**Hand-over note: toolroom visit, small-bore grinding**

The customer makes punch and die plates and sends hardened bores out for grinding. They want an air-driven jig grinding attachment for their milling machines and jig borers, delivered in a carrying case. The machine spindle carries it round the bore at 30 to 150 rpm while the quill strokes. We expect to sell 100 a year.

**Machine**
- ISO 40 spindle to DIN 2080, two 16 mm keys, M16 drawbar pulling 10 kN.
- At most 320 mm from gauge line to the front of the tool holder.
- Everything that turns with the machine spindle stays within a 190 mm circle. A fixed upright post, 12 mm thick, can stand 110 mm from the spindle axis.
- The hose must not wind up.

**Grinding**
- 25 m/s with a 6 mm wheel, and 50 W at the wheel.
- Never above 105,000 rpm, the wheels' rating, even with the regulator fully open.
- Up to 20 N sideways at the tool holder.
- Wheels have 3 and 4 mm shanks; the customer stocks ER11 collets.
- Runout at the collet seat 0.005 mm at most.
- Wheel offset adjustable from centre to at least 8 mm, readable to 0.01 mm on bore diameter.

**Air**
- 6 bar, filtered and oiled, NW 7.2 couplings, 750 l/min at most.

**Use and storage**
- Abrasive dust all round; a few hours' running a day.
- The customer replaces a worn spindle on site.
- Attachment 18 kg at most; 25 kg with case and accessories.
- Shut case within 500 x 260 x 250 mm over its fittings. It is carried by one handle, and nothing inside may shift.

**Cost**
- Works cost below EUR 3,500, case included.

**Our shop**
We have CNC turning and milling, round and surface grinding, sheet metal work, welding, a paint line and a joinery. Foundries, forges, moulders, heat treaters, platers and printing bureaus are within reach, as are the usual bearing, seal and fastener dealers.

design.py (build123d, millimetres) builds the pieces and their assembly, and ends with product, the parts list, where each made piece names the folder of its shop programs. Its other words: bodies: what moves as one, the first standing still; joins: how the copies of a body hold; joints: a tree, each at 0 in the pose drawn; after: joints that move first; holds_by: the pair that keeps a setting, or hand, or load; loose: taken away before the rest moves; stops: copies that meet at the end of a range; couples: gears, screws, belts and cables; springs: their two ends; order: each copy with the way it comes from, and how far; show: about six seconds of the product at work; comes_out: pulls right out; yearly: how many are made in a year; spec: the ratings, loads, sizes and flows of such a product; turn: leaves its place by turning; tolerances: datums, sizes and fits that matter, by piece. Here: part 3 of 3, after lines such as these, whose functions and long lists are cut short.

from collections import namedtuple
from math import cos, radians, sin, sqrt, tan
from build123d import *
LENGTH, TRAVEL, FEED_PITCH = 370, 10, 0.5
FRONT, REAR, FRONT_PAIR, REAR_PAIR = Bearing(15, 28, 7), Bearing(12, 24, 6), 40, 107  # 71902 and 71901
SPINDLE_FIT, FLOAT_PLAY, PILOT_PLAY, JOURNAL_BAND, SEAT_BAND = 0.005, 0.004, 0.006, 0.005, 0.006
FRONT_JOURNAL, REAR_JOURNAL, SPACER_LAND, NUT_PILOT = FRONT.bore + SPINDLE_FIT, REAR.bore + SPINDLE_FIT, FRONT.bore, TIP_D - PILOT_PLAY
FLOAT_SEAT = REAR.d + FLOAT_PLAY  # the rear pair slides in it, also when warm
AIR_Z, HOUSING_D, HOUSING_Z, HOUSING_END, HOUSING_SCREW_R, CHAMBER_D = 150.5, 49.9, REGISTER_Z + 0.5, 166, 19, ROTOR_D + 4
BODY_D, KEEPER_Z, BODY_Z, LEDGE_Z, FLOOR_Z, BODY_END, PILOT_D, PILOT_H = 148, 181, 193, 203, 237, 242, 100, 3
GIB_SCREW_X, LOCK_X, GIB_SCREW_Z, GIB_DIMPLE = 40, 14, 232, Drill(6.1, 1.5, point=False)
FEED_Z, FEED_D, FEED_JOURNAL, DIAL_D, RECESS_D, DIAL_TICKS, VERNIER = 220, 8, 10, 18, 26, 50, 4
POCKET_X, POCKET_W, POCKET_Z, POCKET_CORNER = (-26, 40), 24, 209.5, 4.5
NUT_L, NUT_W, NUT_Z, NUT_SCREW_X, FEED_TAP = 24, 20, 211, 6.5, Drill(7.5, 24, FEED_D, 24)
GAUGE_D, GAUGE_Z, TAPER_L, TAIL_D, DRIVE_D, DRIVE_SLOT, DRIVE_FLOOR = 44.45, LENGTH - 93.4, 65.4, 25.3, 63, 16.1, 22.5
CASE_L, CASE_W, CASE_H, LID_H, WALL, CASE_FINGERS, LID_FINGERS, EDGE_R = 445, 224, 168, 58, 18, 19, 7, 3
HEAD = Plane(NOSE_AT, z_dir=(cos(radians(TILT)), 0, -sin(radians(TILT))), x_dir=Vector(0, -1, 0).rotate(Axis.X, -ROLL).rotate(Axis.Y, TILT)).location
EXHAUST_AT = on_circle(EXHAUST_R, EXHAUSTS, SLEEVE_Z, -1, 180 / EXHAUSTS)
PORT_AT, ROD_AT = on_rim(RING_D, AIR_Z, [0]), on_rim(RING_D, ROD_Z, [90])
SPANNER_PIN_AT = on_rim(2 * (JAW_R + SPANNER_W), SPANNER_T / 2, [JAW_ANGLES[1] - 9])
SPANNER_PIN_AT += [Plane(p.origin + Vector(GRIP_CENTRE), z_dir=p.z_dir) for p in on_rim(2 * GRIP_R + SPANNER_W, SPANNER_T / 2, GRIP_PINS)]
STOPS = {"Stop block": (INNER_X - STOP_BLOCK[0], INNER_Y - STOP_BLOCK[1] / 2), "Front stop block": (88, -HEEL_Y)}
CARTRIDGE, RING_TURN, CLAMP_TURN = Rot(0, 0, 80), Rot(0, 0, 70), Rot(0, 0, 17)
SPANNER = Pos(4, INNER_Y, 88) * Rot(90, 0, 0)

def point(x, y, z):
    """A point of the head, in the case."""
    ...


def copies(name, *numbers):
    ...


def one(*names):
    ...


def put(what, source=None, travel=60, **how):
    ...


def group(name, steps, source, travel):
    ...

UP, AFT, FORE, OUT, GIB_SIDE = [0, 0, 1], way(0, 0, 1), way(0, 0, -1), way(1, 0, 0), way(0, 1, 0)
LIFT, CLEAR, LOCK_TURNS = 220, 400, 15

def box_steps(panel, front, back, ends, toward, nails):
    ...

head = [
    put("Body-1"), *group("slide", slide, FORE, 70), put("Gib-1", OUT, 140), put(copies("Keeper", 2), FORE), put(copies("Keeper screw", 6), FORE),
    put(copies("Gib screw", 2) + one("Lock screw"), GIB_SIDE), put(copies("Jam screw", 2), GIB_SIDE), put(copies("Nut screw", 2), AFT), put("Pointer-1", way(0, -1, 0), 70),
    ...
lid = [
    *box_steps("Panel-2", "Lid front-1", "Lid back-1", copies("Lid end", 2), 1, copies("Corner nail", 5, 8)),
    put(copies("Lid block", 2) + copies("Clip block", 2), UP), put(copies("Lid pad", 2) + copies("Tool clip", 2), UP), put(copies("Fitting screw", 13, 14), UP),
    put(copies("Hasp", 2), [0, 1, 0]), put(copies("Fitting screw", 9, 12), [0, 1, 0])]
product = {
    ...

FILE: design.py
    "bodies": {
        "case": ["Panel-1"],
        "lid": one("Lid front", "Lid back", "Lid leaf") + ["Panel-2"] + copies("Corner nail", 5, 8) + copies("Hinge screw", 8, 14) + copies("Fitting screw", 9, 14)
        + [c for name in ("Lid end", "Lid block", "Lid pad", "Clip block", "Tool clip", "Hasp") for c in copies(name, 2)],
        "head": one("Shank", "Back plate", "Body", "Gib", "Feed nut", "Backlash spring") + copies("Flange screw", 12) + copies("Keeper", 2) + copies("Keeper screw", 6)
        + copies("Gib screw", 2) + copies("Jam screw", 2) + copies("Nut screw", 2) + copies("Oiler", 2),
        "lock": one("Lock screw"),
        "dial": one("Feed screw"),
        "slide": one("Slide", "Retainer", "Retainer screw", "Pointer", "Carrier", "Front ring bearing inner", "Rear ring bearing inner", "Circlip", "Clamp ring",
                     "Sleeve", "Bearing cap", "Nozzle housing") + copies("Carrier screw", 4) + copies("Housing screw", 4) + copies("Housing seal", 2)
        + copies("Nose bearing outer", 2) + copies("Spindle bearing outer", 2),
        "ring": one("Air ring", "Ring cover", "Front ring bearing outer", "Rear ring bearing outer", "Grease plug", "Sealing washer", "Hose nipple", "Torque rod")
        + copies("Rotary seal", 2) + copies("Backing ring", 2) + copies("Cover screw", 4),
        "spindle": one("Shaft", "Nose ring", "Spacer", "Slinger", "Governor ring", "Rotor", "Rotor nut") + copies("Nose bearing inner", 2) + copies("Spindle bearing inner", 2)},
    "joins": [
        *[[a, b, "glue"] for a in one("Front wall", "Back wall") for b in one("End wall", "Handle wall", "Panel")],
        *[[a, b, "glue"] for a in one("Lid front", "Lid back") for b in copies("Lid end", 2) + ["Panel-2"]],
        *[[c, "Panel-1", "glue"] for c in one("Front cradle", "Back cradle", "Socket block", "Front stop block")],
        *[[c, "Panel-2", "glue"] for c in copies("Lid block", 2) + copies("Clip block", 2)],
        *[[a, b, "glue"] for a, b in zip(
            one("Tray", "Stop block", "Heel block", "Nose block", "Back block", "Nose rest", "Nose rest", "Nose pad", "Spanner holder")
            + copies("Cradle pad", 2) + copies("Stop pad", 4) + copies("Lid pad", 2),
            one("Handle wall", "Back wall", "Stop block", "Tray", "Tray", "Nose block", "Back block", "Nose rest", "Back wall", "Front cradle", "Back cradle")
            + 2 * one(*STOPS) + copies("Lid block", 2))],
        *[[c, "Tray-1", "rests"] for c in one("Collet nut", "Collet 3 mm", "Collet 4 mm", "Grinding pin")],
        ["Wallet-1", "Panel-1", "rests"], ["Dresser-1", "Socket block-1", "rests"], ["Spanner-1", "Spanner holder-1", "rests"],
        *[[c, "Spanner-1", "press"] for c in copies("Spanner pin", 3)],
        *[[c, "Shaft-1", "press"] for c in copies("Nose bearing inner", 2) + copies("Spindle bearing inner", 2) + ["Rotor-1"]],
        *[[c, "Back plate-1", "press"] for c in copies("Oiler", 2)], ["Pointer-1", "Slide-1", "glue"],
        *[[c, "Carrier-1", "press"] for c in one("Front ring bearing inner", "Rear ring bearing inner")],
        ["Circlip-1", "Carrier-1", "snap"]],
    "joints": [
        # When it is shut, the two bought catches hold the lid
        {"name": "lid", "type": "hinge", "on": "case", "moves": "lid", "at": [0, CASE_W / 2, CASE_H], "axis": [1, 0, 0], "range": [0, 180], "holds_by": "hand"},
        {"name": "head", "type": "turn-slide", "on": "case", "moves": "head", "at": point(0, 0, FEED_Z), "axis": UP, "about": AFT,
         "range": {"slide": [0, CLEAR], "turn": [0, 720]}, "after": {"head.slide": LIFT}, "comes_out": True, "loose": True},
        {"name": "lock", "type": "screw", "on": "head", "moves": "lock", "at": point(LOCK_X, BODY_D / 2, GIB_SCREW_Z), "axis": GIB_SIDE, "pitch": 1,
         "range": [0, 360 * LOCK_TURNS], "comes_out": True, "after": {"head.slide": LIFT}},
        {"name": "offset", "type": "slide", "on": "head", "moves": "slide", "at": point(0, 0, FEED_Z), "axis": OUT, "range": [0, TRAVEL],
         "after": {"head.slide": LIFT, "lock": 180}, "holds_by": ["Lock screw-1", "Gib-1"]},
        {"name": "dial", "type": "hinge", "on": "slide", "moves": "dial", "at": point(0, 0, FEED_Z), "axis": OUT, "range": [0, 360 * TRAVEL / FEED_PITCH],
         "after": {"head.slide": LIFT, "lock": 180}},
        {"name": "ring", "type": "hinge", "on": "slide", "moves": "ring", "at": point(0, 0, AIR_Z), "axis": AFT, "after": {"head.slide": LIFT}},
        {"name": "spindle", "type": "hinge", "on": "slide", "moves": "spindle", "at": point(0, 0, AIR_Z), "axis": FORE}],
    "couples": [{"follows": "offset", "drive": "dial", "ratio": FEED_PITCH / 360, "between": ["Feed nut-1", "Feed screw-1"]}],
    "stops": [{"joint": "head.slide", "at": 0, "between": ["Body-1", "Cradle pad-1"]},
              {"joint": "offset", "at": 0, "between": ["Pointer-1", "Body-1"]}, {"joint": "offset", "at": TRAVEL, "between": ["Pointer-1", "Body-1"]},
              {"joint": "lid", "at": 0, "between": ["Lid back-1", "Back wall-1"]}, {"joint": "lid", "at": 180, "between": ["Lid front-1", "Front wall-1"]}],
    "springs": [{"copy": "Backlash spring-1", "from": ["head", point(NUT_L / 2, 0, FEED_Z)], "to": ["slide", point(POCKET_X[1], 0, FEED_Z)]}],
    "order": [
        *box_steps("Panel-1", "Front wall-1", "Back wall-1", one("End wall", "Handle wall"), -1, copies("Corner nail", 4)),
        put(one("Tray", "Front cradle", "Back cradle", "Socket block", "Spanner holder", *STOPS), UP, 170), put("Heel block-1", UP, 170),
        put(one("Nose block", "Back block") + copies("Stop pad", 4) + copies("Cradle pad", 2), UP, 170), put("Nose rest-1", UP, 120), put("Nose pad-1", UP, 120),
        put(copies("Catch", 2), [0, -1, 0]), put(copies("Fitting screw", 4), [0, -1, 0]), put("Handle-1", [-1, 0, 0]), put(copies("Fitting screw", 5, 8), [-1, 0, 0]),
        put("Nameplate-1", [0, -1, 0]), put(copies("Plate nail", 4), [0, -1, 0]),
        *group("lid", lid, [0, 1, 0], 40), put(one("Case leaf", "Lid leaf"), UP), put(copies("Hinge screw", 14), UP),
        *group("spanner", [put("Spanner-1"), *[put(f"Spanner pin-{k + 1}", (SPANNER * p.location).z_axis.direction, 20) for k, p in enumerate(SPANNER_PIN_AT)]], UP, 140),
        put("Spanner clip-1", [0, -1, 0]), put("Clip screw-1", [0, -1, 0]),
        put(one("Collet nut", "Collet 3 mm", "Collet 4 mm", "Grinding pin", "Dresser", "Wallet"), UP, 170),
        *group("head", head, UP, LIFT)],
    "show": [{"move": {"head.slide": LIFT}, "seconds": 1}, {"move": {"lock": 180}, "seconds": 0.4}, {"move": {"dial": 360 * TRAVEL / FEED_PITCH}, "seconds": 1.5},
             {"move": {"lock": 0}, "seconds": 0.4}, {"move": {"head.turn": 720, "ring": -720, "spindle": 7200}, "seconds": 3.5, "steady": True}],
    "tolerances": {
        "Shaft": {"features": [{"at": [d / 2, 0, z], "size": [-JOURNAL_BAND, 0]} for d, z in ((FRONT_JOURNAL, FRONT_PAIR + FRONT.w), (REAR_JOURNAL, REAR_PAIR + REAR.w))]},
        "Sleeve": {"features": [{"at": [d / 2, 0, z], "size": [0, SEAT_BAND]} for d, z in ((FRONT.d, FRONT_PAIR + FRONT.w), (FLOAT_SEAT, REAR_PAIR + REAR.w))]}},
    "spec": {
        # The shaft has the cone of an ER11 chuck, but a nut thread of its own
        "mates": [["Shank-1", "ISO40 holder", point(0, 0, GAUGE_Z), AFT], ["Air ring-1", "G1/4 port"], ["Shaft-1", "ER11 chuck"]],
        "flows": [{"of": "air", "bar": 6, "in": list((HEAD * RING_TURN * PORT_AT[0].offset(22).location).position),
                   "out": list((HEAD * CARTRIDGE * EXHAUST_AT[0].offset(-6).location).position), "bore": 1.6}],
        "loads": [{"on": "Shaft-1", "newtons": 20, "way": OUT, "at": point(0, 0, 0)}, {"in": "Air ring-1", "bar": 6}],
        "work": [{"drive": "dial", "by": "hand", "out": "offset", "travel": TRAVEL, "newtons": 20}]},
}
